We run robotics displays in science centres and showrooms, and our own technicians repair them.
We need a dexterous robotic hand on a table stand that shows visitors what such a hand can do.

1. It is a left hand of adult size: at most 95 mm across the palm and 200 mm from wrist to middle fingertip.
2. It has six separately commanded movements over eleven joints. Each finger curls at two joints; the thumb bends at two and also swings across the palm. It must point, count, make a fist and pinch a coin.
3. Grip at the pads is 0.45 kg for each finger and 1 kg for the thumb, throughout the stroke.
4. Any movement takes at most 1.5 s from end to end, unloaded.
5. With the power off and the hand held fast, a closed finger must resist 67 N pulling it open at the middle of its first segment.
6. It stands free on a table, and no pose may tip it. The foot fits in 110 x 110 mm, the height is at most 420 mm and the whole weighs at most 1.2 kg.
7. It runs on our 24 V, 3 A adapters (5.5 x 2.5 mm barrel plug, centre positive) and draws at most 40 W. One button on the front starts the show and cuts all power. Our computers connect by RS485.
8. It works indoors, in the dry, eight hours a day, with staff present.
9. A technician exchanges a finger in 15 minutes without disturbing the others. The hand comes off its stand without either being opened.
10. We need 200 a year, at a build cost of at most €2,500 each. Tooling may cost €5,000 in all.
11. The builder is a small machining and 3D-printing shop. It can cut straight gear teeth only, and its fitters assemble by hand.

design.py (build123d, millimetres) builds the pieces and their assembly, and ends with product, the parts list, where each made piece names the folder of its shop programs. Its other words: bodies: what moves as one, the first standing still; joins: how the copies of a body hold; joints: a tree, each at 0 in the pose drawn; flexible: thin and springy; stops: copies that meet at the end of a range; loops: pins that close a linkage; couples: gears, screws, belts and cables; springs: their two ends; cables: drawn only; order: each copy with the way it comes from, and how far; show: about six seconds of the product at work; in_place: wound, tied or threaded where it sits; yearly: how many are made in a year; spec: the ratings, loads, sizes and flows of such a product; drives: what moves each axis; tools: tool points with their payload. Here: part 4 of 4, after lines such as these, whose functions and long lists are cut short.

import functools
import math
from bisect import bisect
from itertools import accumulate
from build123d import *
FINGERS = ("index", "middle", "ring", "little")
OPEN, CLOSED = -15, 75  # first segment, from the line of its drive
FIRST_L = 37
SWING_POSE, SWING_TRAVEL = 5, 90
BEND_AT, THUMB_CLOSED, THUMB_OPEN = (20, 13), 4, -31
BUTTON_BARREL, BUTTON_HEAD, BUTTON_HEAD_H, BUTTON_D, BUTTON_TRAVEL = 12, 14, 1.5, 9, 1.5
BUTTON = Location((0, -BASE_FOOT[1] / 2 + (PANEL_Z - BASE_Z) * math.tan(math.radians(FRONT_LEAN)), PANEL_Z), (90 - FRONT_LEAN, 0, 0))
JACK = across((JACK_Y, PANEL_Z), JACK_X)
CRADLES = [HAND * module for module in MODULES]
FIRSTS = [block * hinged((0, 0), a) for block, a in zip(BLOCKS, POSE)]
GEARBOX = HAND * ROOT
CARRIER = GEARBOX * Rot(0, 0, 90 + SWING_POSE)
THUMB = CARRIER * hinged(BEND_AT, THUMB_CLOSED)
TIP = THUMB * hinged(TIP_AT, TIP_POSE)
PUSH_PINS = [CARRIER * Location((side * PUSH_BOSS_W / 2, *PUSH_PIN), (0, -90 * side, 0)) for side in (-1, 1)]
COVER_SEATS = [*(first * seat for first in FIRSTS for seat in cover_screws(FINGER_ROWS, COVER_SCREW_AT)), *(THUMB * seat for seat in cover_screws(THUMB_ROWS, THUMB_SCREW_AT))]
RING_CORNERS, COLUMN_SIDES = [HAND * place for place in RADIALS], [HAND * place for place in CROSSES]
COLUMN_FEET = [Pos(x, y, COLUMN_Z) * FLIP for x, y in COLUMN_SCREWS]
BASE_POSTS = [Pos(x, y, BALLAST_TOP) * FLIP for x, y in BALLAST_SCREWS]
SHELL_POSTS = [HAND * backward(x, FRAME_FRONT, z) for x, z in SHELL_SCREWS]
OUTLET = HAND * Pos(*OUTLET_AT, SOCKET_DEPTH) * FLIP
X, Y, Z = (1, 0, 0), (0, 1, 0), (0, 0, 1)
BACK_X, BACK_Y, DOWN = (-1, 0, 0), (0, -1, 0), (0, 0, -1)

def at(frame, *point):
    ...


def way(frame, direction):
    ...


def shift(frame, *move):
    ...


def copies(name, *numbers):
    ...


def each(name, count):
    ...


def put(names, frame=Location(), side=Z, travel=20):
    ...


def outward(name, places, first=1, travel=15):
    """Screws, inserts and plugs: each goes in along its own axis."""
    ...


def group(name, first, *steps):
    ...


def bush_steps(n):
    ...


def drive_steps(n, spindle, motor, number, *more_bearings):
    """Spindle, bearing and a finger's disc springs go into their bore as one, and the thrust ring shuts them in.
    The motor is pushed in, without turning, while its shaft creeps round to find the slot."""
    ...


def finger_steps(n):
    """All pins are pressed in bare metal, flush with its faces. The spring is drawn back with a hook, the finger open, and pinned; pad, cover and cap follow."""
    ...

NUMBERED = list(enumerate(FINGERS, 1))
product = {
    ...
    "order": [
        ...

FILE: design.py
        group("thumb", "Thumb segment-1", *bush_steps(9), put("Thumb nut-1", THUMB, X), *drive_steps(5, "Thumb screw-1", "Bend motor", 1),
              put("Push link-1", THUMB, BACK_X, 5), put("Push link-2", THUMB, X, 5), put("Thumb carrier-1", CARRIER, DOWN, 30), put("Thumb pivot pin-1", THUMB, X, 25),
              *[put(f"Push pin-{n}", place, DOWN, 8) for n, place in enumerate(PUSH_PINS, 1)], put("@thumb tip", THUMB, (0, 0.3, 1), 55), put("Thumb tip pin-1", THUMB, X),
              put(each("Link spacer", 2), THUMB, Y, 8), put("Carrier pin-1", THUMB, X, 25),
              put("Thumb cover-1", THUMB, BACK_X), put("Thumb inner cover-1", THUMB, X), *outward("Cover screw", COVER_SEATS[8:], 9)),
        *[finger_steps(n) for n, _ in NUMBERED],
        group("controller", "Control board-1", put([*each("Motor socket", 6), "Bus socket-1"], side=Y)),
        group("palm cover", "Palm cover-1", *outward("Shell insert", SHELL_POSTS)),
        group("hand", "Wrist ring-1", put("Wrist socket-1", OUTLET), put("Palm frame-1"), put(each("Frame screw", 4), side=DOWN), put("@gearbox"),
              *[put(screw, side=DOWN) for screw in each("Gearbox screw", 2)], put("@palm cover", side=(0, -1, 0.12), travel=50),
              put("@thumb", GEARBOX, Z, 40), put(each("Carrier screw", 3), GEARBOX, Z, 45),
              {"put": ["Root cover-1"], "path": [shift(CARRIER, 0, y, z) for y, z in ((2.8, 12), (0, 8), (-1.8, 10), (0, 50))]}, put(each("Root screw", 2), GEARBOX, Z, 35), put("Thumb cap-1", TIP),
              put("Heat pad-1", side=Y), put("@controller", side=Y), put(each("Board screw", 4), side=Y),
              *[step for n, name in NUMBERED for step in (put(f"@{name}", CRADLES[n - 1], Z, 85), put(copies("Cradle screw", 2 * n - 1, 2 * n), side=Y))],
              {"put": [*each("Motor plug", 6), "Bus plug-1"], "path": [[0, 0, -4.5], [0, 10, 0]]},
              put("Back cover-1", side=Y, travel=30), put(each("Shell screw", 3), side=Y), put("Wrist plug-1", OUTLET)),
        group("sequencer", "Sequencer board-1", put([*each("Panel wire socket", 2), "Hand lead socket-1", "Service socket-1"])),
        group("column", "Column-1", *outward("Column insert", COLUMN_FEET)),
        {"put": ["Base-1"]}, *outward("Base insert", BASE_POSTS), put("@column"), put(each("Column screw", 4), side=DOWN, travel=55),
        put(["Supply socket-1", "Supply socket contacts-1"], JACK, Z, 25), {"put": ["Supply socket nut-1"], "path": [[-17, 0, 0], [0, 0, -25]]},
        put(["Button body-1", "Button-1"], BUTTON, Z, 30), put("Button nut-1", BUTTON, DOWN, 23),
        # The hand's lead is dropped down the open column and tied; its plug is screwed to the finished hand just before that is set on.
        {"put": ["Cable tie-1"], "in_place": "tied"}, put("Wrist adapter-1"), *outward("Cross screw", COLUMN_SIDES), put("@hand", travel=40), *outward("Wrist screw", RING_CORNERS),
        group("bottom", "Ballast plate-1", put(each("Spacer", 4)), put("@sequencer"), put(each("Sequencer screw", 4)), put([*each("Panel wire plug", 2), "Hand lead plug-1"])),
        put("@bottom", side=DOWN, travel=30), put(each("Ballast screw", 4), side=DOWN), put(each("Foot", 4), side=DOWN), put("Supply plug-1", JACK),
    ],
    "show": [
        {"move": {"button": BUTTON_TRAVEL}, "seconds": 0.3},
        {"move": {"thumb bend": THUMB_OPEN - THUMB_CLOSED}, "seconds": 0.9},
        {"move": {f"{name} knuckle": OPEN - CLOSED for name in FINGERS[1:]}, "seconds": 1.4},
        {"move": {"thumb swing": SWING_TRAVEL - SWING_POSE}, "seconds": 1.2},
        {"move": {"thumb bend": 0, "index knuckle": 53.5, "middle knuckle": -34.5, "ring knuckle": -70}, "seconds": 0.9},  # three-point pinch
        {"move": {"thumb bend": THUMB_OPEN - THUMB_CLOSED, "index knuckle": 0, "middle knuckle": -90, "ring knuckle": -90}, "seconds": 0.9},
        {"move": {"thumb swing": 0}, "seconds": 1.2},
        {"move": {"index knuckle": CLOSED - OPEN, "middle knuckle": 0, "ring knuckle": 0, "little knuckle": 0}, "seconds": 1.4},
        {"move": {"index knuckle": 0}, "seconds": 1.4},
        {"move": {"thumb bend": 0}, "seconds": 0.9},
    ],
    # Wherever the holding load acts, a finger's thrust bearing takes 210 N at the most, 0.36 of its static rating. On the pad it pulls 1240 N: the rest is 63 MPa on the block's ledge.
    "spec": {"grams": 975, "volts": 24, "watts": 40,
             "loads": [{"on": "First segment-2", "newtons": 67, "way": way(FIRSTS[1], Y), "at": at(FIRSTS[1], 0, 0, FIRST_L / 2)}]},
}
